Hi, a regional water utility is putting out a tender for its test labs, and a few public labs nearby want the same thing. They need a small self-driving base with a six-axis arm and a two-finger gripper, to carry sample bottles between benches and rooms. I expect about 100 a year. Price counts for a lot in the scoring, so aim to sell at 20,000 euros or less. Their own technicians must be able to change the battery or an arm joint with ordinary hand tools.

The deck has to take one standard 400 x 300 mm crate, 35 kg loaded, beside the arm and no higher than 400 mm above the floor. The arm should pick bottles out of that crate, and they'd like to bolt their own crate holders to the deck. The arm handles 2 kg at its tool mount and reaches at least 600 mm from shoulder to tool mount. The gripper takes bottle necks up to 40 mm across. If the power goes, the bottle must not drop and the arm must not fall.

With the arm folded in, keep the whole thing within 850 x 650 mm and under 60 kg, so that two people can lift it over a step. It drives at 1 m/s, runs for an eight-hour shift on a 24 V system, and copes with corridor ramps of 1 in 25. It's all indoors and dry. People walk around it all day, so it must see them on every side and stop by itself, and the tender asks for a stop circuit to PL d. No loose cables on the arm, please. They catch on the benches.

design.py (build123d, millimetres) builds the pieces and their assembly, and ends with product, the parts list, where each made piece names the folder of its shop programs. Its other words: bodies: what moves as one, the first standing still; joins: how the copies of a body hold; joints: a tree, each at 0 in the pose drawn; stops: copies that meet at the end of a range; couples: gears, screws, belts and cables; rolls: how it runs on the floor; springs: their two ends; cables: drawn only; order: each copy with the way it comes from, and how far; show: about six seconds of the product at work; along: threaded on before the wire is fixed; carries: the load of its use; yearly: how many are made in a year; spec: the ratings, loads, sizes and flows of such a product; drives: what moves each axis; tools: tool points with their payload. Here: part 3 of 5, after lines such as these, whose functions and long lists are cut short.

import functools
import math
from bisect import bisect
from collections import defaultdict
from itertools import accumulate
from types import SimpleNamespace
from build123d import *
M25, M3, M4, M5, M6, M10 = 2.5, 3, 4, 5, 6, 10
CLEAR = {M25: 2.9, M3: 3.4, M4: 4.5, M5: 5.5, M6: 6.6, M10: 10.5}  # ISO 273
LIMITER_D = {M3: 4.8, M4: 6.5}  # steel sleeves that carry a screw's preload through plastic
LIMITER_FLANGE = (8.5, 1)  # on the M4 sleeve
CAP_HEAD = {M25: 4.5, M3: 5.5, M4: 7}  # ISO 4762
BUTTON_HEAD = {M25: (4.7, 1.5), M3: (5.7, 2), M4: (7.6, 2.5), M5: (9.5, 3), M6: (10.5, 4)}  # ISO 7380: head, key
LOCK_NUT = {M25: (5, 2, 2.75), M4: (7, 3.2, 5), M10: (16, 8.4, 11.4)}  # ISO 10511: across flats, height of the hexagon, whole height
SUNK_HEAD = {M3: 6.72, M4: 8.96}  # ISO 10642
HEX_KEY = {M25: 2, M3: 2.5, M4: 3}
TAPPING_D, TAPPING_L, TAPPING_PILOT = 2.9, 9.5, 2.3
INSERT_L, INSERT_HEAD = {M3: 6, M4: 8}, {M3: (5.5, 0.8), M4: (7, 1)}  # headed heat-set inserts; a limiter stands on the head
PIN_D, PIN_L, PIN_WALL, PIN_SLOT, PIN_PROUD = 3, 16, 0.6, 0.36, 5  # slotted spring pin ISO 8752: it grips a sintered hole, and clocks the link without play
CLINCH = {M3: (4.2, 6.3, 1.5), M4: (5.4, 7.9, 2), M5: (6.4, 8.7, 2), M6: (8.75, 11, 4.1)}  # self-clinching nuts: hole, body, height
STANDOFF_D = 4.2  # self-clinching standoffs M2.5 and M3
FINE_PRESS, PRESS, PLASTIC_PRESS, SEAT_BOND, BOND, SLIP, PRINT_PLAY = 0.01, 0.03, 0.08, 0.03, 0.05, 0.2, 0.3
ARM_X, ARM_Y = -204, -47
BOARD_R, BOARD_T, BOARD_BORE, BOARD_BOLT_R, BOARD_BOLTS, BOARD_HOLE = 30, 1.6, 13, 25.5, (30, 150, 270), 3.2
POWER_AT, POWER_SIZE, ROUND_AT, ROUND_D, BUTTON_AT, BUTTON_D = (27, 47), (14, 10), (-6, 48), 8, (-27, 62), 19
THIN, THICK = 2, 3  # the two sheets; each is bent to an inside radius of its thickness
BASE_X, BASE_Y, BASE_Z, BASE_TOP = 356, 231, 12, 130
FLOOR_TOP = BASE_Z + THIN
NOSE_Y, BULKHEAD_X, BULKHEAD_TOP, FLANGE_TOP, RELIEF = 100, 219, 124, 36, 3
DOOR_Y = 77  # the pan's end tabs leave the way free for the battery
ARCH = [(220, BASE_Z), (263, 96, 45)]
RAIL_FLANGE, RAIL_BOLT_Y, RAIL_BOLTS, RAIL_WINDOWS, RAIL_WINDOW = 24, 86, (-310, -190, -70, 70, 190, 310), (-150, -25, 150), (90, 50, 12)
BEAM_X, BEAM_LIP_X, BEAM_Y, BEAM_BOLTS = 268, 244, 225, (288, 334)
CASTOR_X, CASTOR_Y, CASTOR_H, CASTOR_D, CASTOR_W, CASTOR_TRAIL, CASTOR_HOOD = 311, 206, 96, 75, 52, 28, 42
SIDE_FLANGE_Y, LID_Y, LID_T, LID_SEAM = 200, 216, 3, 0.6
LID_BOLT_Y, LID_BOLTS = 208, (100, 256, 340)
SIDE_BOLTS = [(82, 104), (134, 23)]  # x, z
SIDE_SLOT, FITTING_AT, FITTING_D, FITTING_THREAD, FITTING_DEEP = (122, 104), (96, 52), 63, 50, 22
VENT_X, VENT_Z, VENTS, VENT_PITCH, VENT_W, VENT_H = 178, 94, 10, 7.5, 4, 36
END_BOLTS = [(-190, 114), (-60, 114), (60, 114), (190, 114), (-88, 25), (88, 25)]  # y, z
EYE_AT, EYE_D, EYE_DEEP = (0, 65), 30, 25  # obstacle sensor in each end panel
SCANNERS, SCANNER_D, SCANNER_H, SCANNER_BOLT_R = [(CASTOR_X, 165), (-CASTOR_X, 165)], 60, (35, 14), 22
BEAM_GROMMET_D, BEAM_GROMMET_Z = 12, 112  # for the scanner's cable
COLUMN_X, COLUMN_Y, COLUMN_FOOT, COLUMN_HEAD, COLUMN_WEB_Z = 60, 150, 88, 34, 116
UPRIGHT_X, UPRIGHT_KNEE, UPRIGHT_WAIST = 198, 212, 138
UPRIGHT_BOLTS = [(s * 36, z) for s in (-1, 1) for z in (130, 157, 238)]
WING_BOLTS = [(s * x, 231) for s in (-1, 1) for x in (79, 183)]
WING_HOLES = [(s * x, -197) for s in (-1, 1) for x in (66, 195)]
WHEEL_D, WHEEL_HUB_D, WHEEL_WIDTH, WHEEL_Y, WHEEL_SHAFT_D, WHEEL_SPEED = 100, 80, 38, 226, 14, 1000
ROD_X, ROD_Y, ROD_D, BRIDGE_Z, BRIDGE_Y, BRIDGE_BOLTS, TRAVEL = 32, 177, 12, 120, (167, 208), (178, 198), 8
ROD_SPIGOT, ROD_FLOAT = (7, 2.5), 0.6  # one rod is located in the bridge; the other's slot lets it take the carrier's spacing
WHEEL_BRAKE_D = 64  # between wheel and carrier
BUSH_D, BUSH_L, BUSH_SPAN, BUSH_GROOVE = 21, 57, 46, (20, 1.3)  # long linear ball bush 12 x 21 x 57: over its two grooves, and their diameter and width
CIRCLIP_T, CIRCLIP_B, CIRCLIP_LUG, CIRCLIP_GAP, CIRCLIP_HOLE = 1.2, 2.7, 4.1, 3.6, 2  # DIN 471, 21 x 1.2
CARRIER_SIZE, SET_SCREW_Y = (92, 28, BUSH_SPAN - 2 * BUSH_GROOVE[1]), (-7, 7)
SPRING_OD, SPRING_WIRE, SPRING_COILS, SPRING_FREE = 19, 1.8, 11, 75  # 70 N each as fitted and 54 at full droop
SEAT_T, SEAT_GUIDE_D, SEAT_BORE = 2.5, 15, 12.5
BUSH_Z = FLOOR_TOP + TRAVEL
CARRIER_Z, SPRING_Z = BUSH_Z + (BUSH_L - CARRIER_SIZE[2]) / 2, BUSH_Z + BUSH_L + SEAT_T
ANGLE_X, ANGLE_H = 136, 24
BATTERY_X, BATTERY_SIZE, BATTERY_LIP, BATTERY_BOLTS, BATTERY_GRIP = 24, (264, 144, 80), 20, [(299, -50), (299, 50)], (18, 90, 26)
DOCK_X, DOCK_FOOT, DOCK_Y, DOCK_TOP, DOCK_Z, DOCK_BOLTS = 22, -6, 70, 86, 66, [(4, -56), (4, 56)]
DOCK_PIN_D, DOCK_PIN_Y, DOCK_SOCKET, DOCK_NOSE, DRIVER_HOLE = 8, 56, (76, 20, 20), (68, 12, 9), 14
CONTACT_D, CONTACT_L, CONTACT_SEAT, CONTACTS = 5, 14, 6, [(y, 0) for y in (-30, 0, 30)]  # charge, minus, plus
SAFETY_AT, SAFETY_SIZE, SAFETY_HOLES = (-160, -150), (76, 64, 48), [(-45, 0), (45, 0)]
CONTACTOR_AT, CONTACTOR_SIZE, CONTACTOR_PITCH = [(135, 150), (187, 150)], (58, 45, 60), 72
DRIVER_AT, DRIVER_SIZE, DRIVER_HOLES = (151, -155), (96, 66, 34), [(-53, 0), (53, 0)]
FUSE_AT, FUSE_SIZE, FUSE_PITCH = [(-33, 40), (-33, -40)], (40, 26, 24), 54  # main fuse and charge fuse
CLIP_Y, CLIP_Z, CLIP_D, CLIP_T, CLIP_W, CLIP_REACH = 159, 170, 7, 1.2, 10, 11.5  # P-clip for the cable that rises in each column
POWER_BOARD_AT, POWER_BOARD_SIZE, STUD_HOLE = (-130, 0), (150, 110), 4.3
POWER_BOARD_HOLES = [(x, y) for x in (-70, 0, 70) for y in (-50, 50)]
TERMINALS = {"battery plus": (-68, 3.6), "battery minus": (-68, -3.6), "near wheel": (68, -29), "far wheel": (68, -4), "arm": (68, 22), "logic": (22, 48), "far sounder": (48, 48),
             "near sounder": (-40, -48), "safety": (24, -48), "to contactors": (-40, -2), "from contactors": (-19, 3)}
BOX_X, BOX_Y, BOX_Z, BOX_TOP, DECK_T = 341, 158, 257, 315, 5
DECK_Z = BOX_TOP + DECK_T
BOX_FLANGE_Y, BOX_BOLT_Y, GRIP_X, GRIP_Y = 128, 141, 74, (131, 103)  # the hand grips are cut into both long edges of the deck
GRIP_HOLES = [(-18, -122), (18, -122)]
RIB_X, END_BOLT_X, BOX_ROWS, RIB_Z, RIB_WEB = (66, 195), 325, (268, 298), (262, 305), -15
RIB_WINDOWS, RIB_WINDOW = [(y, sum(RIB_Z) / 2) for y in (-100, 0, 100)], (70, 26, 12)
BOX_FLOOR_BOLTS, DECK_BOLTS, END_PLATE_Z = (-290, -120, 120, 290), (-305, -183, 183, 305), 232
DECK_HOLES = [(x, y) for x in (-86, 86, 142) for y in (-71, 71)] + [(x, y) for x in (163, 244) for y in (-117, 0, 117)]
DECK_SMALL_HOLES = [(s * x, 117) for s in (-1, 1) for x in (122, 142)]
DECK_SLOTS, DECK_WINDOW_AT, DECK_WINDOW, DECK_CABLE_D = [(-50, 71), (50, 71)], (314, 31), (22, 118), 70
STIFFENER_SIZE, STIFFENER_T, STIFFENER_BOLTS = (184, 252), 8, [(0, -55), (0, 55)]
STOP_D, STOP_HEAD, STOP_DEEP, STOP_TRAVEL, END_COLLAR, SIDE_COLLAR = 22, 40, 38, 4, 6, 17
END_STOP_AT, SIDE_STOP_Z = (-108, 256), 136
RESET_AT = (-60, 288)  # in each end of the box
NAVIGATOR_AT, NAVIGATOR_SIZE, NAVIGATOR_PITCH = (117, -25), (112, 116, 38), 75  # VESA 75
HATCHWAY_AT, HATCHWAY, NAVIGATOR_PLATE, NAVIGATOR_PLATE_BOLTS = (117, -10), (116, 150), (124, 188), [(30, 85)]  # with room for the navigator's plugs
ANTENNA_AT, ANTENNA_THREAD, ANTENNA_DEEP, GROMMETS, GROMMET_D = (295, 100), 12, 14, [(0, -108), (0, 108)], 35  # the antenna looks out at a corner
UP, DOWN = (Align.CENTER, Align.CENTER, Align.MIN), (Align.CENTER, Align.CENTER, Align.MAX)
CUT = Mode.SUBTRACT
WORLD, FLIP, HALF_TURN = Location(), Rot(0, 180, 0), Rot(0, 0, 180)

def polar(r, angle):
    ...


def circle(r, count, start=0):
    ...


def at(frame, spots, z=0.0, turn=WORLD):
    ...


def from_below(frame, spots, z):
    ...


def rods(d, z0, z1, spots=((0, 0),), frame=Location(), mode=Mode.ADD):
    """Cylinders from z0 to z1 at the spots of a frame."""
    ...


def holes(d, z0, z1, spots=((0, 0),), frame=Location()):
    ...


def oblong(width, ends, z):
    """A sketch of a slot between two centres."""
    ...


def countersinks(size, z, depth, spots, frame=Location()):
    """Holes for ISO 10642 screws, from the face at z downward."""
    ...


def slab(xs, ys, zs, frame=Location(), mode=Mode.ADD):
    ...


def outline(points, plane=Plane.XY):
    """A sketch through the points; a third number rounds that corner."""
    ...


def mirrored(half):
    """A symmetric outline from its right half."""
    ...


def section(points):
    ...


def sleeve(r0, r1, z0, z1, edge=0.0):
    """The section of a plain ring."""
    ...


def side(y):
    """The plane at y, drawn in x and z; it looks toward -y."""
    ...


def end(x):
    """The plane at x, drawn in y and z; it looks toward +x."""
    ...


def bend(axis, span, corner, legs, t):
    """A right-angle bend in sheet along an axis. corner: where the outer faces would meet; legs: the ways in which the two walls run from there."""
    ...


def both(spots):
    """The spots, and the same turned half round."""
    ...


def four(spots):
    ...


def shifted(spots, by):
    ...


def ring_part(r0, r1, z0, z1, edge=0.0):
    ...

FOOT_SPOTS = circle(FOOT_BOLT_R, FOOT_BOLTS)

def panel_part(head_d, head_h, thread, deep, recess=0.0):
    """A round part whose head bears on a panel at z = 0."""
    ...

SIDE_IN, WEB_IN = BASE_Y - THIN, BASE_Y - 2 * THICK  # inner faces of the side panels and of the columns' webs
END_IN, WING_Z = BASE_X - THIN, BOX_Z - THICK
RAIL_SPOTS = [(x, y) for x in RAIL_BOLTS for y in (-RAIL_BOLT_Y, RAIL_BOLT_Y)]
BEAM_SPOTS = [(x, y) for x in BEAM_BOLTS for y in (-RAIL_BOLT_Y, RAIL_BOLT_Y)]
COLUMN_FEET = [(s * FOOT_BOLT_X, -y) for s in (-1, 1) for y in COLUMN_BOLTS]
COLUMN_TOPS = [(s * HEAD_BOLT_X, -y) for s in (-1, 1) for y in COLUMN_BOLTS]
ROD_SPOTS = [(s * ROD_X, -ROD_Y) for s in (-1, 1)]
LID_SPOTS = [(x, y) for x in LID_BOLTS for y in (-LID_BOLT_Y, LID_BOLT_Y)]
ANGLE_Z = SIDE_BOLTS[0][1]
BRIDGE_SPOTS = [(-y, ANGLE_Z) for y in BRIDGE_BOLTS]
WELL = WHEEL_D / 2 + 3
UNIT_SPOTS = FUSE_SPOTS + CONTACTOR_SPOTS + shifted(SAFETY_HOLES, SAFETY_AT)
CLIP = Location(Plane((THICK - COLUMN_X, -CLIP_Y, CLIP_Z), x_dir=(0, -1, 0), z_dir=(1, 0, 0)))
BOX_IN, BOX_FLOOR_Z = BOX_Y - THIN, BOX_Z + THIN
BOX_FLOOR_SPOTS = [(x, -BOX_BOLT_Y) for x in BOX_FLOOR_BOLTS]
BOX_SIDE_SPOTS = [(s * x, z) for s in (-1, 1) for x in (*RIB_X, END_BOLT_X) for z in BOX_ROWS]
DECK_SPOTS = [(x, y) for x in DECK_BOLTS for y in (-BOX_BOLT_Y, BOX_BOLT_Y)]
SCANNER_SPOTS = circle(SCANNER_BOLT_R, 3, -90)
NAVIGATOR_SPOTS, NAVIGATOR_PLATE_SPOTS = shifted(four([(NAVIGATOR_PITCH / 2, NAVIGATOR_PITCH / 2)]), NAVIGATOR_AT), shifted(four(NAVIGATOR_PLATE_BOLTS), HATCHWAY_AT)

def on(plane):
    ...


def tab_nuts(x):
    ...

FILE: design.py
# Every thread in the sheets is a self-clinching nut on the side away from its screw: rows of size and places
NUTS = {
    "Floor pan": [(M4, from_below(WORLD, BATTERY_BOLTS + DOCK_BOLTS + both(shifted(DRIVER_HOLES, DRIVER_AT)) + UNIT_SPOTS, BASE_Z)),
                  *((M4, from_below(half * on(side(-SIDE_IN)), mirrored(SIDE_BOLTS[1:]), -THIN)) for half in (WORLD, HALF_TURN)),
                  *((M4, from_below(half * on(end(END_IN)), END_BOLTS[4:], -THIN)) for half in (WORLD, HALF_TURN))],
    "Chassis rail": [(M4, at(WORLD, [(x, -RAIL_BOLT_Y) for x in RAIL_BOLTS], FLOOR_TOP + THIN)),
                     (M4, from_below(WORLD, mirrored([(x, -RAIL_BOLT_Y) for x in BEAM_BOLTS]), CASTOR_H - THIN))],
    "Castor beam": [(M3, from_below(WORLD, LID_SPOTS[2:4], BASE_TOP - THIN - THICK)), (M4, from_below(on(end(END_IN)), END_BOLTS[:4], -THICK))],
    **{name: [(M3, from_below(WORLD, [(way * x, -LID_BOLT_Y) for x in LID_BOLTS[::2]], BASE_TOP - THIN))] for name, way in (("Vented side panel", 1), ("Plain side panel", -1))},
    "Column": [(M5, at(WORLD, COLUMN_FEET, FLOOR_TOP + THICK)), (M4, from_below(WORLD, COLUMN_TOPS, WING_Z - THICK)), (M5, from_below(on(side(-WEB_IN)), UPRIGHT_BOLTS, 0))],
    "Spring bridge": [(M5, at(on(end(2 * THICK + SLIP - COLUMN_X)), BRIDGE_SPOTS)), (M5, from_below(on(end(COLUMN_X - 2 * THICK - SLIP)), BRIDGE_SPOTS, 0))],
    "Corner angle": [(M4, from_below(on(side(-SIDE_IN)), [(SIDE_BOLTS[0][0], 0)], -THIN))],
    "Wing": [(M5, from_below(on(side(-WEB_IN)), WING_BOLTS, 0))],
    "Box side": [(M4, from_below(WORLD, DECK_SPOTS[::2], BOX_TOP - THIN))],
    "Box end": tab_nuts(END_BOLT_X),
    "Box rib": tab_nuts(0),
    "Box floor": [(M4, at(WORLD, both(BOX_FLOOR_SPOTS) + NAVIGATOR_PLATE_SPOTS, BOX_FLOOR_Z + THIN))],
    "Deck": [(M6, from_below(WORLD, DECK_HOLES, BOX_TOP))]}  # for crate holders


def nut_holes(name):
    for size, places in NUTS[name]:
        with Locations(*places):
            Cylinder(CLINCH[size][0] / 2, THICK, align=DOWN, mode=CUT)


def make_floor_pan():
    """Cross-shaped: its corners are folded up as walls of the castor wells."""
    t, edge, wall_x = THIN, SIDE_IN - 2 * THIN, BULKHEAD_X - 2 * THIN
    flange, wall = (SIDE_BOLTS[1][0] - 11, wall_x - RELIEF), (NOSE_Y + RELIEF, edge - RELIEF)
    quarter = [(WELL, ROD_Y + CARRIER_SIZE[1] / 2 - 2), (WELL, edge), (wall_x, edge), (wall_x, wall[0]), (wall_x - 2, wall[0]), (wall_x - 2, NOSE_Y), (END_IN - 2 * t, NOSE_Y)]
    with BuildPart() as pan:
        extrude(outline(mirrored(quarter + [(x, -y) for x, y in quarter[::-1]]), Plane.XY.offset(BASE_Z)), amount=t)
        for a in (-1, 1):
            for b in (-1, 1):
                bend("Y", (b * DOOR_Y, b * NOSE_Y), (a * END_IN, BASE_Z), (-a, 1), t)
                slab((a * END_IN, a * (END_IN - t)), (b * DOOR_Y, b * NOSE_Y), (BASE_Z + 2 * t, FLANGE_TOP))
                bend("X", [a * x for x in flange], (b * SIDE_IN, BASE_Z), (-b, 1), t)
                slab([a * x for x in flange], (b * SIDE_IN, b * (SIDE_IN - t)), (BASE_Z + 2 * t, FLANGE_TOP))
                bend("Y", [b * y for y in wall], (a * BULKHEAD_X, BASE_Z), (-a, 1), t)
                slab((a * BULKHEAD_X, a * (BULKHEAD_X - t)), [b * y for y in wall], (BASE_Z + 2 * t, BULKHEAD_TOP))
        holes(CLEAR[M4], BASE_Z, FLOOR_TOP, RAIL_SPOTS)
        holes(CLEAR[M5], BASE_Z, FLOOR_TOP, both(COLUMN_FEET + ROD_SPOTS))
        holes(STANDOFF_D, BASE_Z, FLOOR_TOP, shifted(POWER_BOARD_HOLES, POWER_BOARD_AT))
        nut_holes("Floor pan")
    return pan.part


def make_chassis_rail():
    t, span, toe = THIN, (-END_IN + 5, END_IN - 5), -NOSE_Y + RAIL_FLANGE
    with BuildPart() as rail:
        slab(span, (-NOSE_Y, t - NOSE_Y), (FLOOR_TOP + 2 * t, CASTOR_H - 2 * t))
        for z, way in ((FLOOR_TOP, 1), (CASTOR_H, -1)):
            bend("X", span, (-NOSE_Y, z), (1, way), t)
            slab(span, (2 * t - NOSE_Y, toe), (z, z + way * t))
        with BuildSketch(side(-NOSE_Y)):
            with Locations(*((x, (FLOOR_TOP + CASTOR_H) / 2) for x in RAIL_WINDOWS)):
                RectangleRounded(*RAIL_WINDOW)
        extrude(amount=-t, mode=CUT)
        nut_holes("Chassis rail")
    return rail.part


def make_castor_beam():
    """With a scanner's holes on both sides, so that it fits either end"""
    t, span, top = THICK, (-BEAM_Y, BEAM_Y), BASE_TOP - THIN
    with BuildPart() as beam:
        slab((BEAM_X + 2 * t, END_IN - 2 * t), span, (CASTOR_H, CASTOR_H + t))
        bend("Y", span, (END_IN, CASTOR_H), (-1, 1), t)
        slab((END_IN - t, END_IN), span, (CASTOR_H + 2 * t, top - 1))
        bend("Y", span, (BEAM_X, CASTOR_H), (1, 1), t)
        slab((BEAM_X, BEAM_X + t), span, (CASTOR_H + 2 * t, top - 2 * t))
        bend("Y", span, (BEAM_X + t, top), (-1, -1), t)
        slab((BEAM_LIP_X, BEAM_X - t), span, (top - t, top))
        holes(CLEAR[M4], CASTOR_H, CASTOR_H + t, BEAM_SPOTS)
        holes(DRIVER_HOLE, CASTOR_H, CASTOR_H + t, BATTERY_BOLTS)
        holes(CLEAR[M10], CASTOR_H, CASTOR_H + t, [(CASTOR_X, -CASTOR_Y), (CASTOR_X, CASTOR_Y)])
        holes(CLEAR[M3], CASTOR_H, CASTOR_H + t, [(x, s * y) for x, y in shifted(SCANNER_SPOTS, SCANNERS[0]) for s in (-1, 1)])
        holes(BEAM_GROMMET_D, 0, t, [(0, BEAM_GROMMET_Z)], on(end(BEAM_X)))
        nut_holes("Castor beam")
    return beam.part


def side_panel(way, vents):
    """On the -y side, toward +x or -x."""
    t, start, face = THIN, COLUMN_X + 1, on(side(-BASE_Y))
    flank = lambda spots: [(way * p[0], *p[1:]) for p in spots]
    with BuildPart() as panel:
        extrude(outline(flank([(start, BASE_Z), *ARCH, (BASE_X, CASTOR_H), (BASE_X, BASE_TOP - 2 * t), (start, BASE_TOP - 2 * t)]), side(-BASE_Y)), amount=-t)
        bend("X", (way * start, way * BASE_X), (-BASE_Y, BASE_TOP), (1, -1), t)
        slab((way * start, way * BASE_X), (2 * t - BASE_Y, -SIDE_FLANGE_Y), (BASE_TOP - t, BASE_TOP))
        holes(CLEAR[M4], -t, 0, flank(SIDE_BOLTS), face)
        holes(FITTING_THREAD + 0.5, -t, 0, flank([FITTING_AT]), face)
        with BuildSketch(side(-BASE_Y)):
            with Locations(*flank([SIDE_SLOT])):
                SlotOverall(13, 6)
            if vents:
                with Locations((way * VENT_X, VENT_Z)), GridLocations(VENT_PITCH, 0, VENTS, 1):
                    SlotOverall(VENT_H, VENT_W, rotation=90)
        extrude(amount=-t, mode=CUT)
        nut_holes("Vented side panel" if vents else "Plain side panel")
        holes(CLEAR[M3], BASE_TOP - t, BASE_TOP, flank([(LID_BOLTS[1], -LID_BOLT_Y)]))
    return panel.part


def make_vented_side_panel():
    return side_panel(1, True)


def make_plain_side_panel():
    return side_panel(-1, False)


def make_end_panel():
    wide = SIDE_IN - 0.5
    with BuildPart() as panel:
        extrude(outline(mirrored([(NOSE_Y, BASE_Z, 3), (NOSE_Y, CASTOR_H, 6), (wide, CASTOR_H), (wide, BASE_TOP - THIN - 0.3, 3)]), end(END_IN)), amount=THIN)
        holes(CLEAR[M4], 0, THIN, END_BOLTS, on(end(END_IN)))
        holes(EYE_D + 0.5, 0, THIN, [EYE_AT], on(end(END_IN)))
    return panel.part


def lid(way):
    """One of two halves; each is lifted over its scanner and slides out at the end to open the base. Their seam lies behind the uprights"""
    notch = (COLUMN_X + 2, COLUMN_Y - 2, 3)
    edge = [(LID_SEAM / 2, notch[1], 2), notch, (notch[0], LID_Y, 2), (BASE_X, LID_Y, 3)]
    with BuildPart() as sheet:
        extrude(outline(edge + [(x, -y, r) for x, y, r in edge[::-1]], Plane.XY.offset(BASE_TOP)), amount=LID_T)
        countersinks(M3, BASE_TOP + LID_T, LID_T, LID_SPOTS)
        holes(SCANNER_D + 2, BASE_TOP, BASE_TOP + LID_T, [(SCANNERS[0][0], way * SCANNERS[0][1])])
    return sheet.part


def make_lid():
    return lid(1)


def make_mirrored_lid():
    return lid(-1)


def make_column():
    """A channel behind the upright: it houses the wheel's suspension and the cables, and carries the top box"""
    t, edge = THICK, WEB_IN - THICK
    legs, web = (-edge, -COLUMN_Y), (COLUMN_WEB_Z, WING_Z - 8)
    with BuildPart() as column:
        slab((2 * t - COLUMN_X, COLUMN_X - 2 * t), (-WEB_IN - t, -WEB_IN), web)
        for s in (-1, 1):
            bend("Z", web, (s * COLUMN_X, -WEB_IN - t), (-s, 1), t)
            slab((s * COLUMN_X, s * (COLUMN_X - t)), legs, (FLOOR_TOP + 2 * t, WING_Z - 2 * t))
            bend("Y", legs, (s * (COLUMN_X - t), FLOOR_TOP), (s, 1), t)
            slab((s * (COLUMN_X + t), s * COLUMN_FOOT), legs, (FLOOR_TOP, FLOOR_TOP + t))
            bend("Y", legs, (s * COLUMN_X, WING_Z), (-s, -1), t)
            slab((s * (COLUMN_X - 2 * t), s * COLUMN_HEAD), legs, (WING_Z - t, WING_Z))
        holes(CLEAR[M5], -COLUMN_X, COLUMN_X, BRIDGE_SPOTS, on(end(0)))
        holes(CLEAR[M4], -t, 0, [(CLIP_REACH, 0)], CLIP)
        nut_holes("Column")
        holes(STOP_D + 8, 0, t, [(0, SIDE_STOP_Z)], on(side(-WEB_IN)))
    return column.part


def make_upright():
    top, face = BOX_Z - 2 * THICK, on(side(-BASE_Y))
    with BuildPart() as upright:
        extrude(outline(mirrored([(WELL, WHEEL_D / 2 + TRAVEL + WELL, WELL - 1), (WELL, BASE_Z + 3), (COLUMN_X, BASE_Z + 3), (COLUMN_X, UPRIGHT_WAIST, 5),
                                  (UPRIGHT_X, UPRIGHT_KNEE, 5), (UPRIGHT_X, top, 2)]), side(-BASE_Y)), amount=-THICK)
        holes(CLEAR[M5], -THICK, 0, UPRIGHT_BOLTS + WING_BOLTS, face)
        holes(STOP_D + 0.3, -THICK, 0, [(0, SIDE_STOP_Z)], face)
    return upright.part


def make_spring_bridge():
    t, span, x, top = THICK, [-y for y in BRIDGE_Y], COLUMN_X - THICK - SLIP, BRIDGE_Z + THICK
    with BuildPart() as bridge:
        slab((2 * t - x, x - 2 * t), span, (BRIDGE_Z, top))
        for s in (-1, 1):
            bend("Y", span, (s * x, top), (-s, -1), t)
            slab((s * x, s * (x - t)), span, (ANGLE_Z - ANGLE_H / 2, top - 2 * t))
        nut_holes("Spring bridge")
        holes(ROD_SPIGOT[0] + 0.1, BRIDGE_Z, top, ROD_SPOTS[:1])
        extrude(oblong(ROD_SPIGOT[0] + 0.1, [(ROD_X + s * ROD_FLOAT / 2, -ROD_Y) for s in (-1, 1)], BRIDGE_Z), amount=t, mode=CUT)
    return bridge.part


def make_corner_angle():
    """Ties a side panel to the column; z = 0 at its screws"""
    t, span = THIN, (-ANGLE_H / 2, ANGLE_H / 2)
    with BuildPart() as angle:
        slab((COLUMN_X + 2 * t, ANGLE_X), (-SIDE_IN, t - SIDE_IN), span)
        bend("Z", span, (COLUMN_X, -SIDE_IN), (1, 1), t)
        slab((COLUMN_X, COLUMN_X + t), (2 * t - SIDE_IN, -BRIDGE_Y[0]), span)
        holes(CLEAR[M5], 0, t, [(-y, 0) for y in BRIDGE_BOLTS], on(end(COLUMN_X)))
        nut_holes("Corner angle")
    return angle.part


def make_battery_dock():
    """Takes the two pins of the battery, which slides in from the end, and holds its socket"""
    t, span, face = THIN, (-DOCK_Y, DOCK_Y), on(end(DOCK_X))
    with BuildPart() as dock:
        slab((DOCK_FOOT, DOCK_X - 2 * t), span, (FLOOR_TOP, FLOOR_TOP + t))
        bend("Y", span, (DOCK_X, FLOOR_TOP), (-1, 1), t)
        extrude(outline(mirrored([(DOCK_Y, FLOOR_TOP + 2 * t), (DOCK_Y, DOCK_TOP, 4)]), end(DOCK_X)), amount=-t)
        holes(CLEAR[M4], FLOOR_TOP, FLOOR_TOP + t, DOCK_BOLTS)
        holes(DOCK_PIN_D + 0.5, -t, 0, mirrored([(DOCK_PIN_Y, DOCK_Z)]), face)
        with BuildSketch(end(DOCK_X)), Locations((0, DOCK_Z)):
            Rectangle(DOCK_SOCKET[0] + SLIP, DOCK_SOCKET[1] + SLIP)
        extrude(amount=-t, mode=CUT)
    return dock.part


ROD_TAP, ROD_TOP = 11, BRIDGE_Z + ROD_SPIGOT[1]


def guide_rod_section():
    spigot = ROD_SPIGOT[0] / 2 - 0.025
    return [(0, FLOOR_TOP), (ROD_D / 2, FLOOR_TOP, 0.8), (ROD_D / 2, BRIDGE_Z, 0.3), (spigot, BRIDGE_Z), (spigot, ROD_TOP, 0.3), (0, ROD_TOP)]


def make_guide_rod():
    """Linear shaft, sold with a skin of 60 HRC and ground h6; only its ends are worked"""
    with BuildPart() as rod:
        revolve(section(guide_rod_section()), Axis.Z)
        for frame in (Pos(0, 0, FLOOR_TOP), Pos(0, 0, ROD_TOP) * FLIP):
            holes(M5, 0, ROD_TAP, frame=frame)
            holes(M5 - 0.8, 0, ROD_TAP + 3, frame=frame)
    return rod.part


def spring_seat_section():
    top = BRIDGE_Z - SPRING_Z - TRAVEL
    return [(SEAT_BORE / 2, -SEAT_T, 0.3), (BUSH_D / 2, -SEAT_T, 0.3), (BUSH_D / 2, 0), (SEAT_GUIDE_D / 2, 0), (SEAT_GUIDE_D / 2, top, 0.3), (SEAT_BORE / 2, top)]


def make_spring_seat():
    """Stands on the ball bush and guides the spring; its end meets the bridge at the top of the wheel's travel"""
    with BuildPart() as seat:
        revolve(section(spring_seat_section()), Axis.Z)
    return seat.part


AXLE_Z, CARRIER_CORNER = WHEEL_D / 2 - CARRIER_Z, 6


def make_wheel_carrier():
    length, width, height = CARRIER_SIZE
    with BuildPart() as carrier:
        with BuildSketch():
            RectangleRounded(length, width, CARRIER_CORNER)
        extrude(amount=height)
        holes(BUSH_D, 0, height, [(-ROD_X, 0), (ROD_X, 0)])
        holes(WHEEL_SHAFT_D, -width, width, [(0, AXLE_Z)], on(side(0)))
        holes(M5, AXLE_Z, height, [(0, y) for y in SET_SCREW_Y])
    return carrier.part


def make_wheel_spring():
    return ring_part(SPRING_OD / 2 - SPRING_WIRE, SPRING_OD / 2, 0, BRIDGE_Z - SPRING_Z)


def make_power_board():
    """Fuses, precharge and the junction of the rails"""
    with BuildPart() as board:
        with BuildSketch():
            RectangleRounded(*POWER_BOARD_SIZE, 3)
            with Locations(*POWER_BOARD_HOLES):
                Circle(BOARD_HOLE / 2, mode=CUT)
            with Locations(TERMINALS["to contactors"], TERMINALS["from contactors"]):
                Circle(STUD_HOLE / 2, mode=CUT)
        extrude(amount=BOARD_T)
    return board.part


# ================================================================ Top box
def make_wing():
    """Reaches from the upright in under the top box."""
    t, edge, lip = THICK, WEB_IN - THICK, (COLUMN_X + 2 + RELIEF, UPRIGHT_X)
    with BuildPart() as wing:
        extrude(outline(mirrored([(BOX_X - 2, -BOX_FLANGE_Y, 3), (BOX_X - 2, -BOX_Y, 3), (UPRIGHT_X + 4, -edge), (lip[0], -edge), (lip[0], 2 - edge), (lip[0] - RELIEF, 2 - edge),
                                  (lip[0] - RELIEF, -WEB_IN - t)]), Plane.XY.offset(WING_Z)), amount=t)
        for s in (-1, 1):
            bend("X", [s * x for x in lip], (-WEB_IN - t, BOX_Z), (1, -1), t)
            slab([s * x for x in lip], (-WEB_IN - t, -WEB_IN), (UPRIGHT_KNEE + 6, BOX_Z - 2 * t))
        nut_holes("Wing")
        countersinks(M4, BOX_Z, t, COLUMN_TOPS)
        holes(CLEAR[M4], WING_Z, BOX_Z, BOX_FLOOR_SPOTS + WING_HOLES)
    return wing.part

def make_box_side():
    """Its upper flange widens under the deck's hand grip."""
    t, span, root = THIN, (-BOX_X, BOX_X), 2 * THIN - BOX_Y
    with BuildPart() as channel:
        slab(span, (-BOX_Y, -BOX_IN), (BOX_Z + 2 * t, BOX_TOP - 2 * t))
        bend("X", span, (-BOX_Y, BOX_Z), (1, 1), t)
        slab(span, (root, -BOX_FLANGE_Y), (BOX_Z, BOX_Z + t))
        bend("X", span, (-BOX_Y, BOX_TOP), (1, -1), t)
        extrude(outline(mirrored([(BOX_X, root), (BOX_X, -BOX_FLANGE_Y), (GRIP_X + 22, -BOX_FLANGE_Y, 4), (GRIP_X + 6, 5 - GRIP_Y[1], 4)]), Plane.XY.offset(BOX_TOP)), amount=-t)
        holes(CLEAR[M4], -t, 0, BOX_SIDE_SPOTS, on(side(-BOX_Y)))
        holes(CLEAR[M4], BOX_Z, BOX_Z + t, BOX_FLOOR_SPOTS)
        holes(CLEAR[M4], BOX_TOP - t, BOX_TOP, GRIP_HOLES)
        nut_holes("Box side")
    return channel.part


def tabs(web_x, way, bolt_x):
    """Both ends of a cross wall, folded to lie against the box's sides."""
    for s in (-1, 1):
        bend("Z", RIB_Z, (web_x, s * BOX_IN), (way, -s), THIN)
        slab((web_x + way * 2 * THIN, bolt_x + way * 8), (s * BOX_IN, s * (BOX_IN - THIN)), RIB_Z)


def make_box_end():
    wide = BOX_IN - 2 * THIN
    with BuildPart() as wall:
        extrude(outline(mirrored([(wide - 14, END_PLATE_Z, 4), (wide, END_PLATE_Z + 14, 4), (wide, DECK_Z)]), end(BOX_X)), amount=THIN)
        tabs(BOX_X + THIN, -1, END_BOLT_X)
        nut_holes("Box end")
        holes(STOP_D + 0.3, 0, THIN, [END_STOP_AT], on(end(BOX_X)))
        holes(BUTTON_D + 0.3, 0, THIN, [RESET_AT], on(end(BOX_X)))
    return wall.part


def make_box_rib():
    """x = 0 at its screws"""
    wide, web = BOX_IN - 2 * THIN, RIB_WEB
    with BuildPart() as rib:
        slab((web, web + THIN), (-wide, wide), RIB_Z)
        tabs(web, 1, 0)
        nut_holes("Box rib")
        with BuildSketch(end(web)), Locations(*RIB_WINDOWS):
            RectangleRounded(*RIB_WINDOW)
        extrude(amount=THIN, mode=CUT)
    return rib.part


def make_box_floor():
    x, y, notch = BOX_X - 2, BOX_IN - 2 * THIN - 0.5, (END_STOP_AT[0] - 19, END_STOP_AT[0] + 19)
    half = [(x, -y), (x, notch[0]), (x - STOP_DEEP - 6, notch[0], 3), (x - STOP_DEEP - 6, notch[1], 3), (x, notch[1]), (x, y)]
    with BuildPart() as floor:
        extrude(outline(half + [(-p[0], -p[1], *p[2:]) for p in half], Plane.XY.offset(BOX_FLOOR_Z)), amount=THIN)
        with BuildSketch(Plane.XY.offset(BOX_FLOOR_Z)), Locations(HATCHWAY_AT):
            RectangleRounded(*HATCHWAY, 6)
        extrude(amount=THIN, mode=CUT)
        for d, spots in ((ANTENNA_THREAD + 0.3, [ANTENNA_AT]), (GROMMET_D, GROMMETS)):
            holes(d, BOX_FLOOR_Z, BOX_FLOOR_Z + THIN, spots)
        nut_holes("Box floor")
    return floor.part


def make_navigator_plate():
    """Closes the hatchway in the box's floor, and comes off downward with the navigator"""
    with BuildPart() as plate:
        with BuildSketch(), Locations(HATCHWAY_AT):
            RectangleRounded(*NAVIGATOR_PLATE, 6)
        extrude(amount=THIN)
        holes(CLEAR[M4], 0, THIN, NAVIGATOR_PLATE_SPOTS + NAVIGATOR_SPOTS)
    return plate.part


def make_deck():
    with BuildPart() as deck:
        with BuildSketch(Plane.XY.offset(BOX_TOP)):
            RectangleRounded(2 * BOX_X - 0.6, 2 * BOX_IN, 2)
            for s in (-1, 1):
                with BuildLine():
                    ThreePointArc((-GRIP_X, s * GRIP_Y[0]), (0, s * GRIP_Y[1]), (GRIP_X, s * GRIP_Y[0]))
                    Polyline((GRIP_X, s * GRIP_Y[0]), (GRIP_X, s * BOX_Y), (-GRIP_X, s * BOX_Y), (-GRIP_X, s * GRIP_Y[0]))
                make_face(mode=CUT)
            with Locations(*both([DECK_WINDOW_AT])):
                RectangleRounded(*DECK_WINDOW, 3, mode=CUT)
            with Locations(*DECK_SLOTS):
                SlotOverall(16, 8, mode=CUT)
        extrude(amount=DECK_T)
        holes(CLEAR[M6], BOX_TOP, DECK_Z, shifted(FOOT_SPOTS, (ARM_X, ARM_Y)))
        holes(CLINCH[M6][0], BOX_TOP, DECK_Z, DECK_HOLES)
        holes(CLEAR[M3], BOX_TOP, DECK_Z, DECK_SMALL_HOLES)
        holes(DECK_CABLE_D, BOX_TOP, DECK_Z, [(ARM_X, ARM_Y)])
        countersinks(M4, DECK_Z, DECK_T, DECK_SPOTS + shifted(STIFFENER_BOLTS, (ARM_X, ARM_Y)))
    return deck.part


def make_stiffener():
    """Under the deck; it takes the foot's screws. Its origin lies on the arm's axis"""
    with BuildPart() as plate:
        with BuildSketch():
            with Locations((0, -ARM_Y)):
                RectangleRounded(*STIFFENER_SIZE, 12)
            Circle(DECK_CABLE_D / 2 + 5, mode=CUT)
        extrude(amount=STIFFENER_T)
        holes(M6, 0, STIFFENER_T, FOOT_SPOTS)
        holes(M4, 0, STIFFENER_T, STIFFENER_BOLTS)
    return plate.part


# ================================================================ Bought units of the base
CASTOR_AXLE, CASTOR_COLLAR, CASTOR_GAP, CASTOR_STUD = CASTOR_D / 2 - CASTOR_H, 9, 18, 18


def make_castor_stem():
    """z = 0 under the beam."""
    with BuildPart() as stem:
        revolve(section([(0, CASTOR_STUD), (M10 / 2, CASTOR_STUD, 0.8), (M10 / 2, 0), (23, 0), (23, -CASTOR_COLLAR, 2), (5, -CASTOR_COLLAR), (5, -36), (6, -36), (6, -39), (0, -39)]), Axis.Z)
    return stem.part


def make_castor_hood():
    axle = Pos(CASTOR_TRAIL, 0, CASTOR_AXLE) * on(side(0))
    with BuildPart() as hood:
        with BuildSketch(Plane(axle)):
            Circle(CASTOR_HOOD)
            Polygon((0, 0), polar(80, -3), polar(80, 70), polar(80, 150), polar(80, 184), align=None, mode=Mode.INTERSECT)
        extrude(amount=CASTOR_W / 2 - 3, both=True)
        rods(26, CASTOR_AXLE, -CASTOR_COLLAR - SLIP)
        rods(CASTOR_D * 0.6, -CASTOR_GAP / 2, CASTOR_GAP / 2, frame=axle)
        for s in (-1, 1):
            holes(CASTOR_D + 2, s * CASTOR_GAP / 2, s * CASTOR_W, frame=axle)
        rods(8, 5 - CASTOR_W / 2, CASTOR_W / 2 - 5, frame=axle)
        holes(10.2, -39.2, 0)
        holes(12.2, -39.2, -35.8)
    return hood.part


def make_castor_wheel():
    """One of the pair, about z."""
    r, inner, outer = CASTOR_D / 2, CASTOR_GAP / 2 + 0.3, CASTOR_W / 2
    with BuildPart() as wheel:
        revolve(section([(4.1, inner), (r, inner, 1.5), (r, outer, 2.5), (r - 8, outer), (r - 9, outer - 1.2), (8, outer - 1.2), (7, outer), (0, outer), (0, outer - 4.8), (4.1, outer - 4.8)]), Axis.Z)
    return wheel.part


SHAFT_IN = ROD_Y - CARRIER_SIZE[1] / 2 - 2 - WHEEL_Y  # the hub motor's z points outward from the wheel's middle


def make_hub_stator():
    with BuildPart() as stator:
        rods(WHEEL_SHAFT_D - 0.02, SHAFT_IN, 14)
        rods(WHEEL_HUB_D - 15, -12, 12)
        slab((-10, 10), (WHEEL_SHAFT_D / 2 - 1, 10), (SHAFT_IN, SHAFT_IN + CARRIER_SIZE[1]), mode=CUT)
    return stator.part


def make_wheel_brake():
    """Fast on the motor's axle. Without power its springs clamp a disc that turns with the hub; that disc is left off"""
    back, front, r = ROD_Y + CARRIER_SIZE[1] / 2 - WHEEL_Y, -WHEEL_WIDTH / 2 - 0.3, WHEEL_SHAFT_D / 2
    with BuildPart() as brake:
        revolve(section([(r - 0.01, back), (r + 3, back), (r + 3, back + 0.5), (WHEEL_BRAKE_D / 2, back + 0.5, 1), (WHEEL_BRAKE_D / 2, front), (r - 0.01, front)]), Axis.Z)
    return brake.part


def make_hub_rotor():
    r, w, bore = WHEEL_HUB_D / 2, WHEEL_WIDTH / 2, WHEEL_SHAFT_D / 2 + 0.04
    with BuildPart() as rotor:
        revolve(section([(bore, -w), (r, -w), (r, w), (r - 9, w), (r - 11, w - 1.5), (0, w - 1.5), (0, 14.2), (bore, 14.2), (bore, 12.3), (r - 7, 12.3), (r - 7, -12.3), (bore, -12.3)]), Axis.Z)
        holes(5, w - 3, w, circle(18, 2, -35))
    return rotor.part


def make_tyre():
    with BuildPart() as tyre:
        revolve(outline([(WHEEL_HUB_D / 2, -WHEEL_WIDTH / 2), (WHEEL_D / 2, -WHEEL_WIDTH / 2, 4), (WHEEL_D / 2, WHEEL_WIDTH / 2, 4), (WHEEL_HUB_D / 2, WHEEL_WIDTH / 2)], Plane.XZ), Axis.Z)
    return tyre.part


def make_ball_bush():
    root, width = BUSH_GROOVE
    with BuildPart() as bush:
        revolve(section(sleeve(ROD_D / 2 + 0.02, BUSH_D / 2, 0, BUSH_L, 0.4)), Axis.Z)
        for z in ((BUSH_L - BUSH_SPAN) / 2, (BUSH_L + BUSH_SPAN) / 2 - width):
            revolve(section(sleeve(root / 2, BUSH_D, z, z + width)), Axis.Z, mode=CUT)
    return bush.part


def make_circlip():
    """Sprung into its groove, with its lugs toward +x."""
    bore, lugs = BUSH_GROOVE[0] / 2, CIRCLIP_GAP + 4 * CIRCLIP_HOLE
    with BuildPart() as ring:
        with BuildSketch():
            with Locations((-0.2 * CIRCLIP_B, 0)):
                Circle(bore + 0.8 * CIRCLIP_B)
            Rectangle(2 * bore, lugs, align=(Align.MIN, Align.CENTER))
            Circle(bore + CIRCLIP_LUG, mode=Mode.INTERSECT)
            Circle(bore, mode=CUT)
            Rectangle(2 * bore, CIRCLIP_GAP, align=(Align.MIN, Align.CENTER), mode=CUT)
            with Locations((bore + 1.4, 0)), GridLocations(0, CIRCLIP_GAP + 2 * CIRCLIP_HOLE, 1, 2):
                Circle(CIRCLIP_HOLE / 2, mode=CUT)
        extrude(amount=CIRCLIP_T)
    return ring.part


def cased_unit(size, spots, fins=0):
    """A box with a mounting flange at each end."""
    length, width, height = size
    with BuildPart() as unit:
        with BuildSketch():
            RectangleRounded(length, width, 4)
        extrude(amount=height)
        slab((-length / 2 - 14, length / 2 + 14), (6 - width / 2, width / 2 - 6), (0, 3))
        holes(CLEAR[M4], 0, 3, spots)
        if fins:
            with Locations((0, 0, height)), GridLocations(0, width / fins - 0.8, 1, fins):
                Box(length, 3.5, 8, align=DOWN, mode=CUT)
    return unit.part


def make_battery():
    """A drawer pack: pins and contacts at its inner end, a grip and a lip for two screws at the outer one."""
    (length, width, height), face = BATTERY_SIZE, on(end(BATTERY_X))
    front = BATTERY_X + length
    with BuildPart() as battery:
        with BuildSketch(Plane.XY.offset(FLOOR_TOP)), Locations((BATTERY_X + length / 2, 0)):
            RectangleRounded(length, width, 4)
        extrude(amount=height)
        slab((front, front + BATTERY_LIP), (6 - width / 2, width / 2 - 6), (FLOOR_TOP, FLOOR_TOP + 3))
        holes(CLEAR[M4], FLOOR_TOP, FLOOR_TOP + 3, BATTERY_BOLTS)
        with Locations(on(end(front)) * Pos(0, DOCK_Z)):
            Box(*BATTERY_GRIP[1:], BATTERY_GRIP[0], align=DOWN, mode=CUT)
        with Locations(face * Pos(0, DOCK_Z)):
            Box(DOCK_NOSE[0] + 1, DOCK_NOSE[1] + 1, DOCK_NOSE[2], align=UP, mode=CUT)
        holes(CONTACT_D, DOCK_NOSE[2], DOCK_NOSE[2] + CONTACT_SEAT, CONTACTS, face * Pos(0, DOCK_Z))
        rods(DOCK_PIN_D, -9, 0, mirrored([(DOCK_PIN_Y, DOCK_Z)]), face)
        with Locations(*from_below(face, mirrored([(DOCK_PIN_Y, DOCK_Z)]), -9)):
            Cone(DOCK_PIN_D / 2, DOCK_PIN_D / 4, 4, align=UP)
    return battery.part


def make_battery_socket():
    """It snaps into the dock, whose face lies at z = 0."""
    width, height, _ = DOCK_SOCKET
    with BuildPart() as socket:
        Box(*DOCK_SOCKET, align=DOWN)
        Box(width + 4, height + 4, 1.5, align=UP)
        Box(*DOCK_NOSE, align=UP)
        holes(CONTACT_D, 0, DOCK_NOSE[2], CONTACTS)
        extrude(outline(mirrored([(width / 2 + 0.7, -THIN - 0.05), (width / 2, -THIN - 6)]), Plane.XZ), amount=4, both=True)
    return socket.part


def make_safety_controller():
    return cased_unit(SAFETY_SIZE, SAFETY_HOLES)


def make_contactor():
    return cased_unit(CONTACTOR_SIZE, mirrored([(CONTACTOR_PITCH / 2, 0)]))


def make_wheel_driver():
    return cased_unit(DRIVER_SIZE, DRIVER_HOLES, 8)


def make_fuse_holder():
    return cased_unit(FUSE_SIZE, mirrored([(FUSE_PITCH / 2, 0)]))


def make_navigator():
    with BuildPart() as computer:
        with BuildSketch():
            RectangleRounded(*NAVIGATOR_SIZE[:2], 10)
        extrude(amount=NAVIGATOR_SIZE[2])
        holes(M4, 0, 8, four([(NAVIGATOR_PITCH / 2, NAVIGATOR_PITCH / 2)]))
    return computer.part


def make_scanner():
    """Stands on z = 0; its cable leaves toward -y."""
    with BuildPart() as scanner:
        revolve(section([(0, 0), (SCANNER_D / 2, 0), (SCANNER_D / 2, SCANNER_H[0], 1), (0, SCANNER_H[0])]), Axis.Z)
        holes(M3, 0, 8, SCANNER_SPOTS)
    return scanner.part


def make_scanner_window():
    with BuildPart() as window:
        revolve(section([(0, SCANNER_H[0]), (SCANNER_D / 2 - 5, SCANNER_H[0]), (SCANNER_D / 2 - 7, sum(SCANNER_H), 2), (0, sum(SCANNER_H))]), Axis.Z)
    return window.part


def make_stop_body(collar):
    with BuildPart() as body:
        revolve(section([(0, -STOP_DEEP), (STOP_D / 2, -STOP_DEEP, 1), (STOP_D / 2, 0), (15, 0), (15, collar), (8.1, collar), (8.1, collar - 2), (9.1, collar - 2),
                         (9.1, collar - 4 - STOP_TRAVEL), (0, collar - 4 - STOP_TRAVEL)]), Axis.Z)
    return body.part


def make_stop_head():
    """z = 0 at the top of the collar."""
    with BuildPart() as head:
        revolve(outline([(0, -4), (9, -4), (9, -2), (8, -2), (8, STOP_TRAVEL), (STOP_HEAD / 2, STOP_TRAVEL, 1), (STOP_HEAD / 2, STOP_TRAVEL + 8, 5), (0, STOP_TRAVEL + 11)], Plane.XZ), Axis.Z)
    return head.part


def make_fitting(kind):
    """Round panel units that share one hole."""
    with BuildPart() as fitting:
        add(panel_part(FITTING_D, 4, FITTING_THREAD, FITTING_DEEP))
        if kind == "socket":
            slab((-29, 3), (-17, 17), (4, 5.5))
            holes(22, 4.5, 5.5, [(-13, 0)])
            rods(8, 4, 6.5, [(19, 3)])
        if kind == "switch":
            slab((-20, 20), (-4, 4), (4, 13))
    return fitting.part


def make_grommet(hole, wall, sheet):
    """The sheet lies from z = 0 down."""
    r, lip = hole / 2, 2.2
    top = [(r - wall, lip, 0.2 * lip), (r + wall, lip, 0.4 * lip), (r + wall, 0, 0.4 * lip), (r, 0)]
    with BuildPart() as grommet:
        revolve(outline(top + [(x, -sheet - z, *corner) for x, z, *corner in top[::-1]], Plane.XZ), Axis.Z)
    return grommet.part


def edge_strip(width, height, corner):
    """A rubber channel round a window in sheet that lies from z = 0 up."""
    with BuildPart() as strip:
        for z, thick, leg in ((-1, 1, 3), (0, THIN, 0), (THIN, 1, 3)):
            with BuildSketch(Plane.XY.offset(z)):
                RectangleRounded(width + 2 * leg, height + 2 * leg, corner + leg)
                RectangleRounded(width - 3, height - 3, corner - 1.5, mode=CUT)
            extrude(amount=thick)
    return strip.part


def make_cable_clip():
    """Drawn with its legs screwed together; the cable runs along y."""
    r = CLIP_D / 2 + CLIP_T
    with BuildPart() as clip:
        slab((0, CLIP_REACH + CLIP_W / 2), (-CLIP_W / 2, CLIP_W / 2), (0, 2 * CLIP_T))
        rods(2 * r, -CLIP_W / 2, CLIP_W / 2, [(0, r)], on(side(0)))
        holes(CLIP_D, -CLIP_W, CLIP_W, [(0, r)], on(side(0)))
        holes(4.4, 0, 2 * CLIP_T, [(CLIP_REACH, 0)])
    return clip.part


# ================================================================ Standard parts
def hex_socket(key, top, depth):
    with BuildSketch(Plane.XY.offset(top)) as socket:
        RegularPolygon(key / 2, 6, major_radius=False)
    extrude(socket.sketch, amount=-depth, mode=CUT)


def shank(d, length):
    return [(0, -length), (d / 2, -length, 0.12 * d)]


def cap_screw(d, length):
    with BuildPart() as screw:
        revolve(section([*shank(d, length), (d / 2, 0), (CAP_HEAD[d] / 2, 0), (CAP_HEAD[d] / 2, d, d / 10), (0, d)]), Axis.Z)
        hex_socket(HEX_KEY[d], d, 0.55 * d)
    return screw.part


def button_screw(d, length):
    r, high = BUTTON_HEAD[d][0] / 2, 0.55 * d
    with BuildPart() as screw:
        with BuildSketch(Plane.XZ):
            with BuildLine():
                ThreePointArc((r, 0.08 * d), (0.76 * r, 0.66 * high), (0.42 * r, high))
                Polyline((0.42 * r, high), (0, high), (0, -length), (0.38 * d, -length), (d / 2, 0.12 * d - length), (d / 2, 0), (r, 0), (r, 0.08 * d))
            make_face()
        revolve(axis=Axis.Z)
        hex_socket(BUTTON_HEAD[d][1], high, 0.6 * high)
    return screw.part


def sunk_screw(d, length):
    r = SUNK_HEAD[d] / 2
    with BuildPart() as screw:
        revolve(section([*shank(d, length), (d / 2, d / 2 - r), (r, 0), (0, 0)]), Axis.Z)
        hex_socket(HEX_KEY[d] - 0.5, 0, 0.4 * d)
    return screw.part


def set_screw(d, length):
    with BuildPart() as screw:
        revolve(section([*shank(d, length), (d / 2, 0), (0, 0)]), Axis.Z)
        hex_socket(d / 2, 0, 0.4 * d)
    return screw.part


def make_tapping_screw():
    r = TAPPING_D / 2
    with BuildPart() as screw:
        revolve(section([(0, -TAPPING_L), (0.3, -TAPPING_L), (r, 2.3 - TAPPING_L), (r, 0), (2.75, 0), (2.75, 2.4, 1), (0, 2.4)]), Axis.Z)
        for angle in (0, 90):
            slab((-1.4, 1.4), (-0.35, 0.35), (1.1, 2.4), Rot(0, 0, angle), CUT)
    return screw.part


def dowel(d, length):
    with BuildPart() as pin:
        revolve(section([(0, 0), (d / 2, 0, 0.3), (d / 2, length, 0.3), (0, length)]), Axis.Z)
    return pin.part


def clinch_nut(d):
    hole, body, height = CLINCH[d]
    with BuildPart() as nut:
        revolve(section([(d / 2, -0.9), (hole / 2, -0.9), (hole / 2, 0), (body / 2, 0), (body / 2, height), (d / 2, height)]), Axis.Z)
    return nut.part


def standoff(d, length):
    return ring_part(d / 2, STANDOFF_D / 2, 0, length)


def lock_nut(d):
    flats, hexagon, height = LOCK_NUT[d]
    with BuildPart() as nut:
        with BuildSketch():
            RegularPolygon(flats / 2, 6, major_radius=False)
        extrude(amount=hexagon)
        rods(0.94 * flats, hexagon, height)
        holes(d, 0, height)
    return nut.part


def make_limiter(d, length):
    """z = 0 on the metal that it is screwed to."""
    outside = LIMITER_D[d]
    with BuildPart() as limiter:
        revolve(section([(CLEAR[d] / 2, 0), (outside / 2, 0, 0.2), (outside / 2, length), (CLEAR[d] / 2, length)]), Axis.Z)
        if d == M4:
            revolve(section(sleeve(CLEAR[d] / 2, LIMITER_FLANGE[0] / 2, length, length + LIMITER_FLANGE[1])), Axis.Z)
    return limiter.part


def make_insert(d):
    head, height = INSERT_HEAD[d]
    with BuildPart() as insert:
        revolve(section([(d / 2, 0), (head / 2, 0), (head / 2, -height), (d / 2 + 0.5, -height), (d / 2 + 0.5, -INSERT_L[d]), (d / 2, -INSERT_L[d])]), Axis.Z)
    return insert.part


def make_spring_pin():
    """As pressed in, from z = 0 down."""
    bore = PIN_D / 2 - PIN_WALL
    with BuildPart() as pin:
        revolve(section([(bore, 0), (PIN_D / 2, 0, 0.3), (PIN_D / 2, -PIN_L, 0.3), (bore, -PIN_L)]), Axis.Z)
        slab((-PIN_SLOT / 2, PIN_SLOT / 2), (-PIN_D, 0), (-PIN_L, 0), mode=CUT)
    return pin.part


# ================================================================ Assembly
PLACES, BODIES = defaultdict(list), defaultdict(list, base=[])
ORDER, JOINS, JOINTS, COUPLES, DRIVES, STOPS, SPRINGS, ROLLING = ([] for _ in range(8))


def point(frame, x=0.0, y=0.0, z=0.0):
    return [round(v, 6) for v in (frame * Pos(x, y, z)).position]


def heading(frame, x=0.0, y=0.0, z=1.0):
    return [round(v, 6) for v in ((frame * Pos(x, y, z)).position - frame.position).normalized()]


def copy(name, body, place):
    PLACES[name].append(place)
    BODIES[body].append(f"{name}-{len(PLACES[name])}")
    return BODIES[body][-1]


def put(steps, copies, way=None, travel=100):
    steps.append({"put": copies, "from": way, "travel": travel} if steps and way else {"put": copies})
    return copies


def fit(steps, name, body, places, way=1, travel=100, join=None):
    """Copies of one piece as the next step. way: where they come from, as a vector or as 1 or -1 along their own z. join: (to what, how)."""
    places = places if isinstance(places, list) else [places]
    copies = put(steps, [copy(name, body, place) for place in places], way if isinstance(way, list) else heading(places[0], z=way), travel)
    JOINS.extend([c, *join] for c in copies if join)
    return copies[0]


def fit_unit(steps, parts, place, way=1, travel=100):
    """The parts of a bought unit, as (name, body), in one step."""
    return put(steps, [copy(name, body, place) for name, body in parts], heading(place, z=way), travel)


def fit_group(steps, name, group, way=None, travel=100, path=None):
    steps.append({"group": name, "steps": group})
    steps.append({"put": ["@" + name], **({"path": path} if path else {"from": way, "travel": travel} if way else {})})


def fit_sheet(steps, name, place, way=None, travel=100):
    """A sheet piece with its nuts pressed in."""
    group = [] if steps else steps
    sheet = fit(group, name, "base", place)
    for size, seats in NUTS[name]:
        fit(group, f"Clinch nut M{size}", "base", [place * seat for seat in seats], travel=25, join=(sheet, "press"))
    if group is not steps:
        fit_group(steps, f"{sheet.lower()} with nuts", group, way, travel)
    return sheet


def fit_lined(steps, name, place, strip, windows, way, travel):
    """A sheet piece with its nuts, and with an edge strip in each cable window."""
    group = []
    sheet = fit_sheet(group, name, place)
    fit(group, strip, "base", [place * window for window in windows], -1, 40, join=(sheet, "snap"))
    fit_group(steps, f"{sheet.lower()} with strips", group, way, travel)


def joint(name, parent, child, frame, kind="hinge", axis=(0, 0, 1), **more):
    JOINTS.append({"name": name, "type": kind, "on": parent, "moves": child, "at": point(frame), "axis": heading(frame, *axis), **more})


def panel_unit(steps, name, nut, place, sheet):
    """A round unit from outside, its nut from inside."""
    fit(steps, name, "base", place)
    fit(steps, nut, "base", place * Pos(0, 0, -sheet), -1, 45)


def stop_button(steps, name, place, collar, sheet):
    title = f"stop button {len(PLACES['Stop head']) + 1}"
    pair = put(steps, [copy(name, "base", place), copy("Stop head", title, place * Pos(0, 0, collar))], heading(place))
    fit(steps, "Stop nut", "base", place * Pos(0, 0, -sheet), -1, 45)
    joint(title, "base", title, place, "slide", range=[-STOP_TRAVEL, 0], holds_by=pair)
    STOPS.extend({"joint": title, "at": value, "between": pair} for value in (-STOP_TRAVEL, 0))


# ---------------------------------------------------------------- Chassis
HALVES = {"near": WORLD, "far": HALF_TURN}


def drive_unit(steps, hand, half):
    """A hub motor on a carrier that rolls on two sprung rods. The tyre's 49 mm of overhang put 4 N m on each ball bush, a third of what it bears, and cannot cock it.
    The rods stand in their bushes before any of their screws is tightened, so they take the carrier's own spacing."""
    block, wheel, seat = f"{hand} carrier", f"{hand} wheel", half * Pos(0, -ROD_Y, CARRIER_Z)
    hub, slider = half * Pos(0, -WHEEL_Y, WHEEL_D / 2) * Location(side(0)), []
    fit(slider, "Wheel carrier", block, seat)
    for turn in (WORLD, HALF_TURN):
        bore = seat * turn * Pos(-ROD_X, 0)
        bush = fit(slider, "Ball bush", block, bore * Pos(0, 0, BUSH_Z - CARRIER_Z))
        for z, way in ((CARRIER_SIZE[2], 1), (-CIRCLIP_T, -1)):
            fit(slider, "Circlip", block, bore * Pos(0, 0, z), way, 30, join=(bush, "snap"))
    stator, rotor, tyre, _ = fit_unit(slider, [("Hub stator", block), ("Hub rotor", wheel), ("Tyre", wheel), ("Wheel brake", block)], hub)
    fit(slider, "Set screw M5x8, nylon patch", block, at(seat, [(0, y) for y in SET_SCREW_Y], AXLE_Z + WHEEL_SHAFT_D / 2 - 1 + 8))
    fit(slider, "Guide rod", "base", at(half, ROD_SPOTS), travel=120)
    bumper = fit(slider, "Spring seat", block, at(half, ROD_SPOTS, SPRING_Z))
    for place in at(half, ROD_SPOTS, SPRING_Z):
        spring = fit(slider, "Wheel spring", "base", place)
        SPRINGS.append({"copy": spring, "from": [block, point(place)], "to": ["base", point(place, z=BRIDGE_Z - SPRING_Z)]})
    bridge = fit_sheet(slider, "Spring bridge", half, [0, 0, 1])
    fit(slider, "Button screw M5x10, nylon patch", "base", at(half, ROD_SPOTS, BRIDGE_Z + THICK))
    fit_group(steps, f"{hand} suspension", slider, [0, 0, -1], 130)
    # The wheel drops below the castors' plane only in a dip of the floor, or when the base is lifted
    joint(f"{hand} suspension", "base", block, seat, "slide", range=[-TRAVEL, TRAVEL])
    joint(wheel, block, wheel, Pos(hub.position), axis=(0, 1, 0))
    STOPS.extend([{"joint": f"{hand} suspension", "at": TRAVEL, "between": [bumper, bridge]}, {"joint": f"{hand} suspension", "at": -TRAVEL, "between": [bush, "Floor pan-1"]}])
    DRIVES.append({"joint": wheel, "by": [stator, rotor], "rated": 2, "peak": 6, "speed": round(math.degrees(2 * WHEEL_SPEED / WHEEL_D)), "brake": True})
    ROLLING.append([wheel, tyre])


def castor(steps, place):
    name = f"castor {len(PLACES['Castor stem']) + 1}"
    parts = [copy("Castor stem", "base", place), copy("Castor hood", name, place)]
    joint(name, "base", name, place)
    for hand, half in HALVES.items():
        wheel, axle = f"{name} {hand} wheel", place * Pos(CASTOR_TRAIL, 0, CASTOR_AXLE)
        parts.append(copy("Castor wheel", wheel, axle * half * Location(side(0))))
        joint(wheel, name, wheel, axle, axis=(0, 1, 0))
        ROLLING.append([wheel, parts[-1]])
    put(steps, parts, [0, 0, -1], 40)
    fit(steps, "Lock nut M10", "base", place * Pos(0, 0, THICK), travel=50)


def chassis(steps):
    pan = fit_sheet(steps, "Floor pan", WORLD)
    fit(steps, "Standoff M3x8", "base", at(Pos(*POWER_BOARD_AT, BASE_Z), POWER_BOARD_HOLES), -1, 25, join=(pan, "press"))
    windows = at(on(side(THIN - NOSE_Y)), [(x, (FLOOR_TOP + CASTOR_H) / 2) for x in RAIL_WINDOWS])
    for half in HALVES.values():
        fit_lined(steps, "Chassis rail", half, "Rail edge strip", windows, [0, 0, 1], 130)
    fit(steps, "Button screw M4x8, nylon patch", "base", from_below(WORLD, RAIL_SPOTS, BASE_Z))
    for (hand, half), spot in zip(HALVES.items(), SCANNERS):
        beam, column, stand = [], [], Pos(*spot, CASTOR_H + THICK)
        sheet = fit_sheet(beam, "Castor beam", half)
        fit(beam, "Beam grommet", "base", half * on(end(BEAM_X + THICK)) * Pos(0, BEAM_GROMMET_Z), travel=30, join=(sheet, "snap"))
        fit_unit(beam, [("Scanner", "base"), ("Scanner window", "base")], stand)
        fit(beam, "Button screw M3x8, nylon patch", "base", from_below(stand, SCANNER_SPOTS, -THICK))
        for y in (-CASTOR_Y, CASTOR_Y):
            castor(beam, Pos(*point(half, CASTOR_X, y, CASTOR_H)))
        fit_group(steps, f"{hand} castor beam", beam, [0, 0, 1], 140)
        fit(steps, "Button screw M4x8, nylon patch", "base", at(half, BEAM_SPOTS, CASTOR_H + THICK))
        fit_sheet(column, "Column", half)
        fit(column, "Cable clip", "base", half * CLIP, travel=40)
        fit(column, "Button screw M4x12", "base", from_below(half * CLIP, [(CLIP_REACH, 0)], -THICK))
        fit(column, "Lock nut M4", "base", half * CLIP * Pos(CLIP_REACH, 0, 2 * CLIP_T), travel=40)
        drive_unit(column, hand, half)
        for turn in (WORLD, FLIP):
            angle = half * Pos(0, 0, ANGLE_Z) * turn
            fit_sheet(column, "Corner angle", angle, heading(angle, 1, 0, 0))
            fit(column, "Button screw M5x12, nylon patch", "base", at(angle * Location(end(COLUMN_X + THIN)), [(-y, 0) for y in BRIDGE_BOLTS]))
        fit_group(steps, f"{hand} column", column, [0, 0, 1], 140)
        fit(steps, "Button screw M5x10, nylon patch", "base", from_below(half, COLUMN_FEET + ROD_SPOTS, BASE_Z))
        fit(steps, "Wheel driver", "base", half * Pos(*DRIVER_AT, FLOOR_TOP), travel=130)
        fit(steps, "Button screw M4x8, nylon patch", "base", at(half, shifted(DRIVER_HOLES, DRIVER_AT), FLOOR_TOP + 3), travel=130)
    for name, spot in zip(("Main fuse", "Charge fuse"), FUSE_AT):
        fit(steps, name, "base", Pos(*spot, FLOOR_TOP) * Rot(0, 0, 90), travel=130)
    fit(steps, "Safety controller", "base", Pos(*SAFETY_AT, FLOOR_TOP), travel=130)
    fit(steps, "Contactor", "base", at(WORLD, CONTACTOR_AT, FLOOR_TOP, Rot(0, 0, 90)), travel=130)
    fit(steps, "Button screw M4x8, nylon patch", "base", at(WORLD, UNIT_SPOTS, FLOOR_TOP + 3), travel=130)
    dock = fit(steps, "Battery dock", "base", WORLD, travel=130)
    fit(steps, "Button screw M4x8, nylon patch", "base", at(WORLD, DOCK_BOLTS, FLOOR_TOP + THIN), travel=130)
    fit(steps, "Battery socket", "base", on(end(DOCK_X)) * Pos(0, DOCK_Z), travel=40, join=(dock, "snap"))
    # The battery slides in along the floor, and comes out the same way behind the dark end panel
    pins = from_below(on(end(BATTERY_X + DOCK_NOSE[2])) * Pos(0, DOCK_Z), CONTACTS, CONTACT_SEAT)
    pack, *contacts = put(steps, [copy("Battery", "base", WORLD), *(copy("Battery contact", "base", pin) for pin in pins)], [1, 0, 0], BASE_X)
    JOINS.extend([contact, pack, "press"] for contact in contacts)
    fit(steps, "Button screw M4x8, nylon patch", "base", at(WORLD, BATTERY_BOLTS, FLOOR_TOP + 3), travel=130)
    fit(steps, "Power board", "base", POWER_BOARD, travel=260)
    fit(steps, "Button screw M3x8, nylon patch", "base", at(POWER_BOARD, POWER_BOARD_HOLES, BOARD_T), travel=130)
    for (hand, half), unit, finish in zip(HALVES.items(), ("Charge socket", "Main switch"), ("Dark end panel", "Orange end panel")):
        flank = half * Location(side(-BASE_Y))
        for name, way, fitting in (("Vented side panel", 1, unit), ("Plain side panel", -1, "Speaker")):
            panel = []
            fit_sheet(panel, name, half)
            panel_unit(panel, fitting, "Fitting nut", flank * Pos(way * FITTING_AT[0], FITTING_AT[1]), THIN)
            fit_group(steps, f"{hand} {name.lower()}", panel, heading(flank), 60)
            fit(steps, "Button screw M4x8, nylon patch", "base", at(flank, [(way * x, z) for x, z in SIDE_BOLTS]))
        door, front = [], half * Location(end(BASE_X))
        fit(door, finish, "base", half)
        panel_unit(door, "Obstacle sensor", "Obstacle sensor nut", front * Pos(*EYE_AT), THIN)
        fit_group(steps, finish.lower(), door, heading(front))
        fit(steps, "Button screw M4x8, nylon patch", "base", at(front, END_BOLTS))
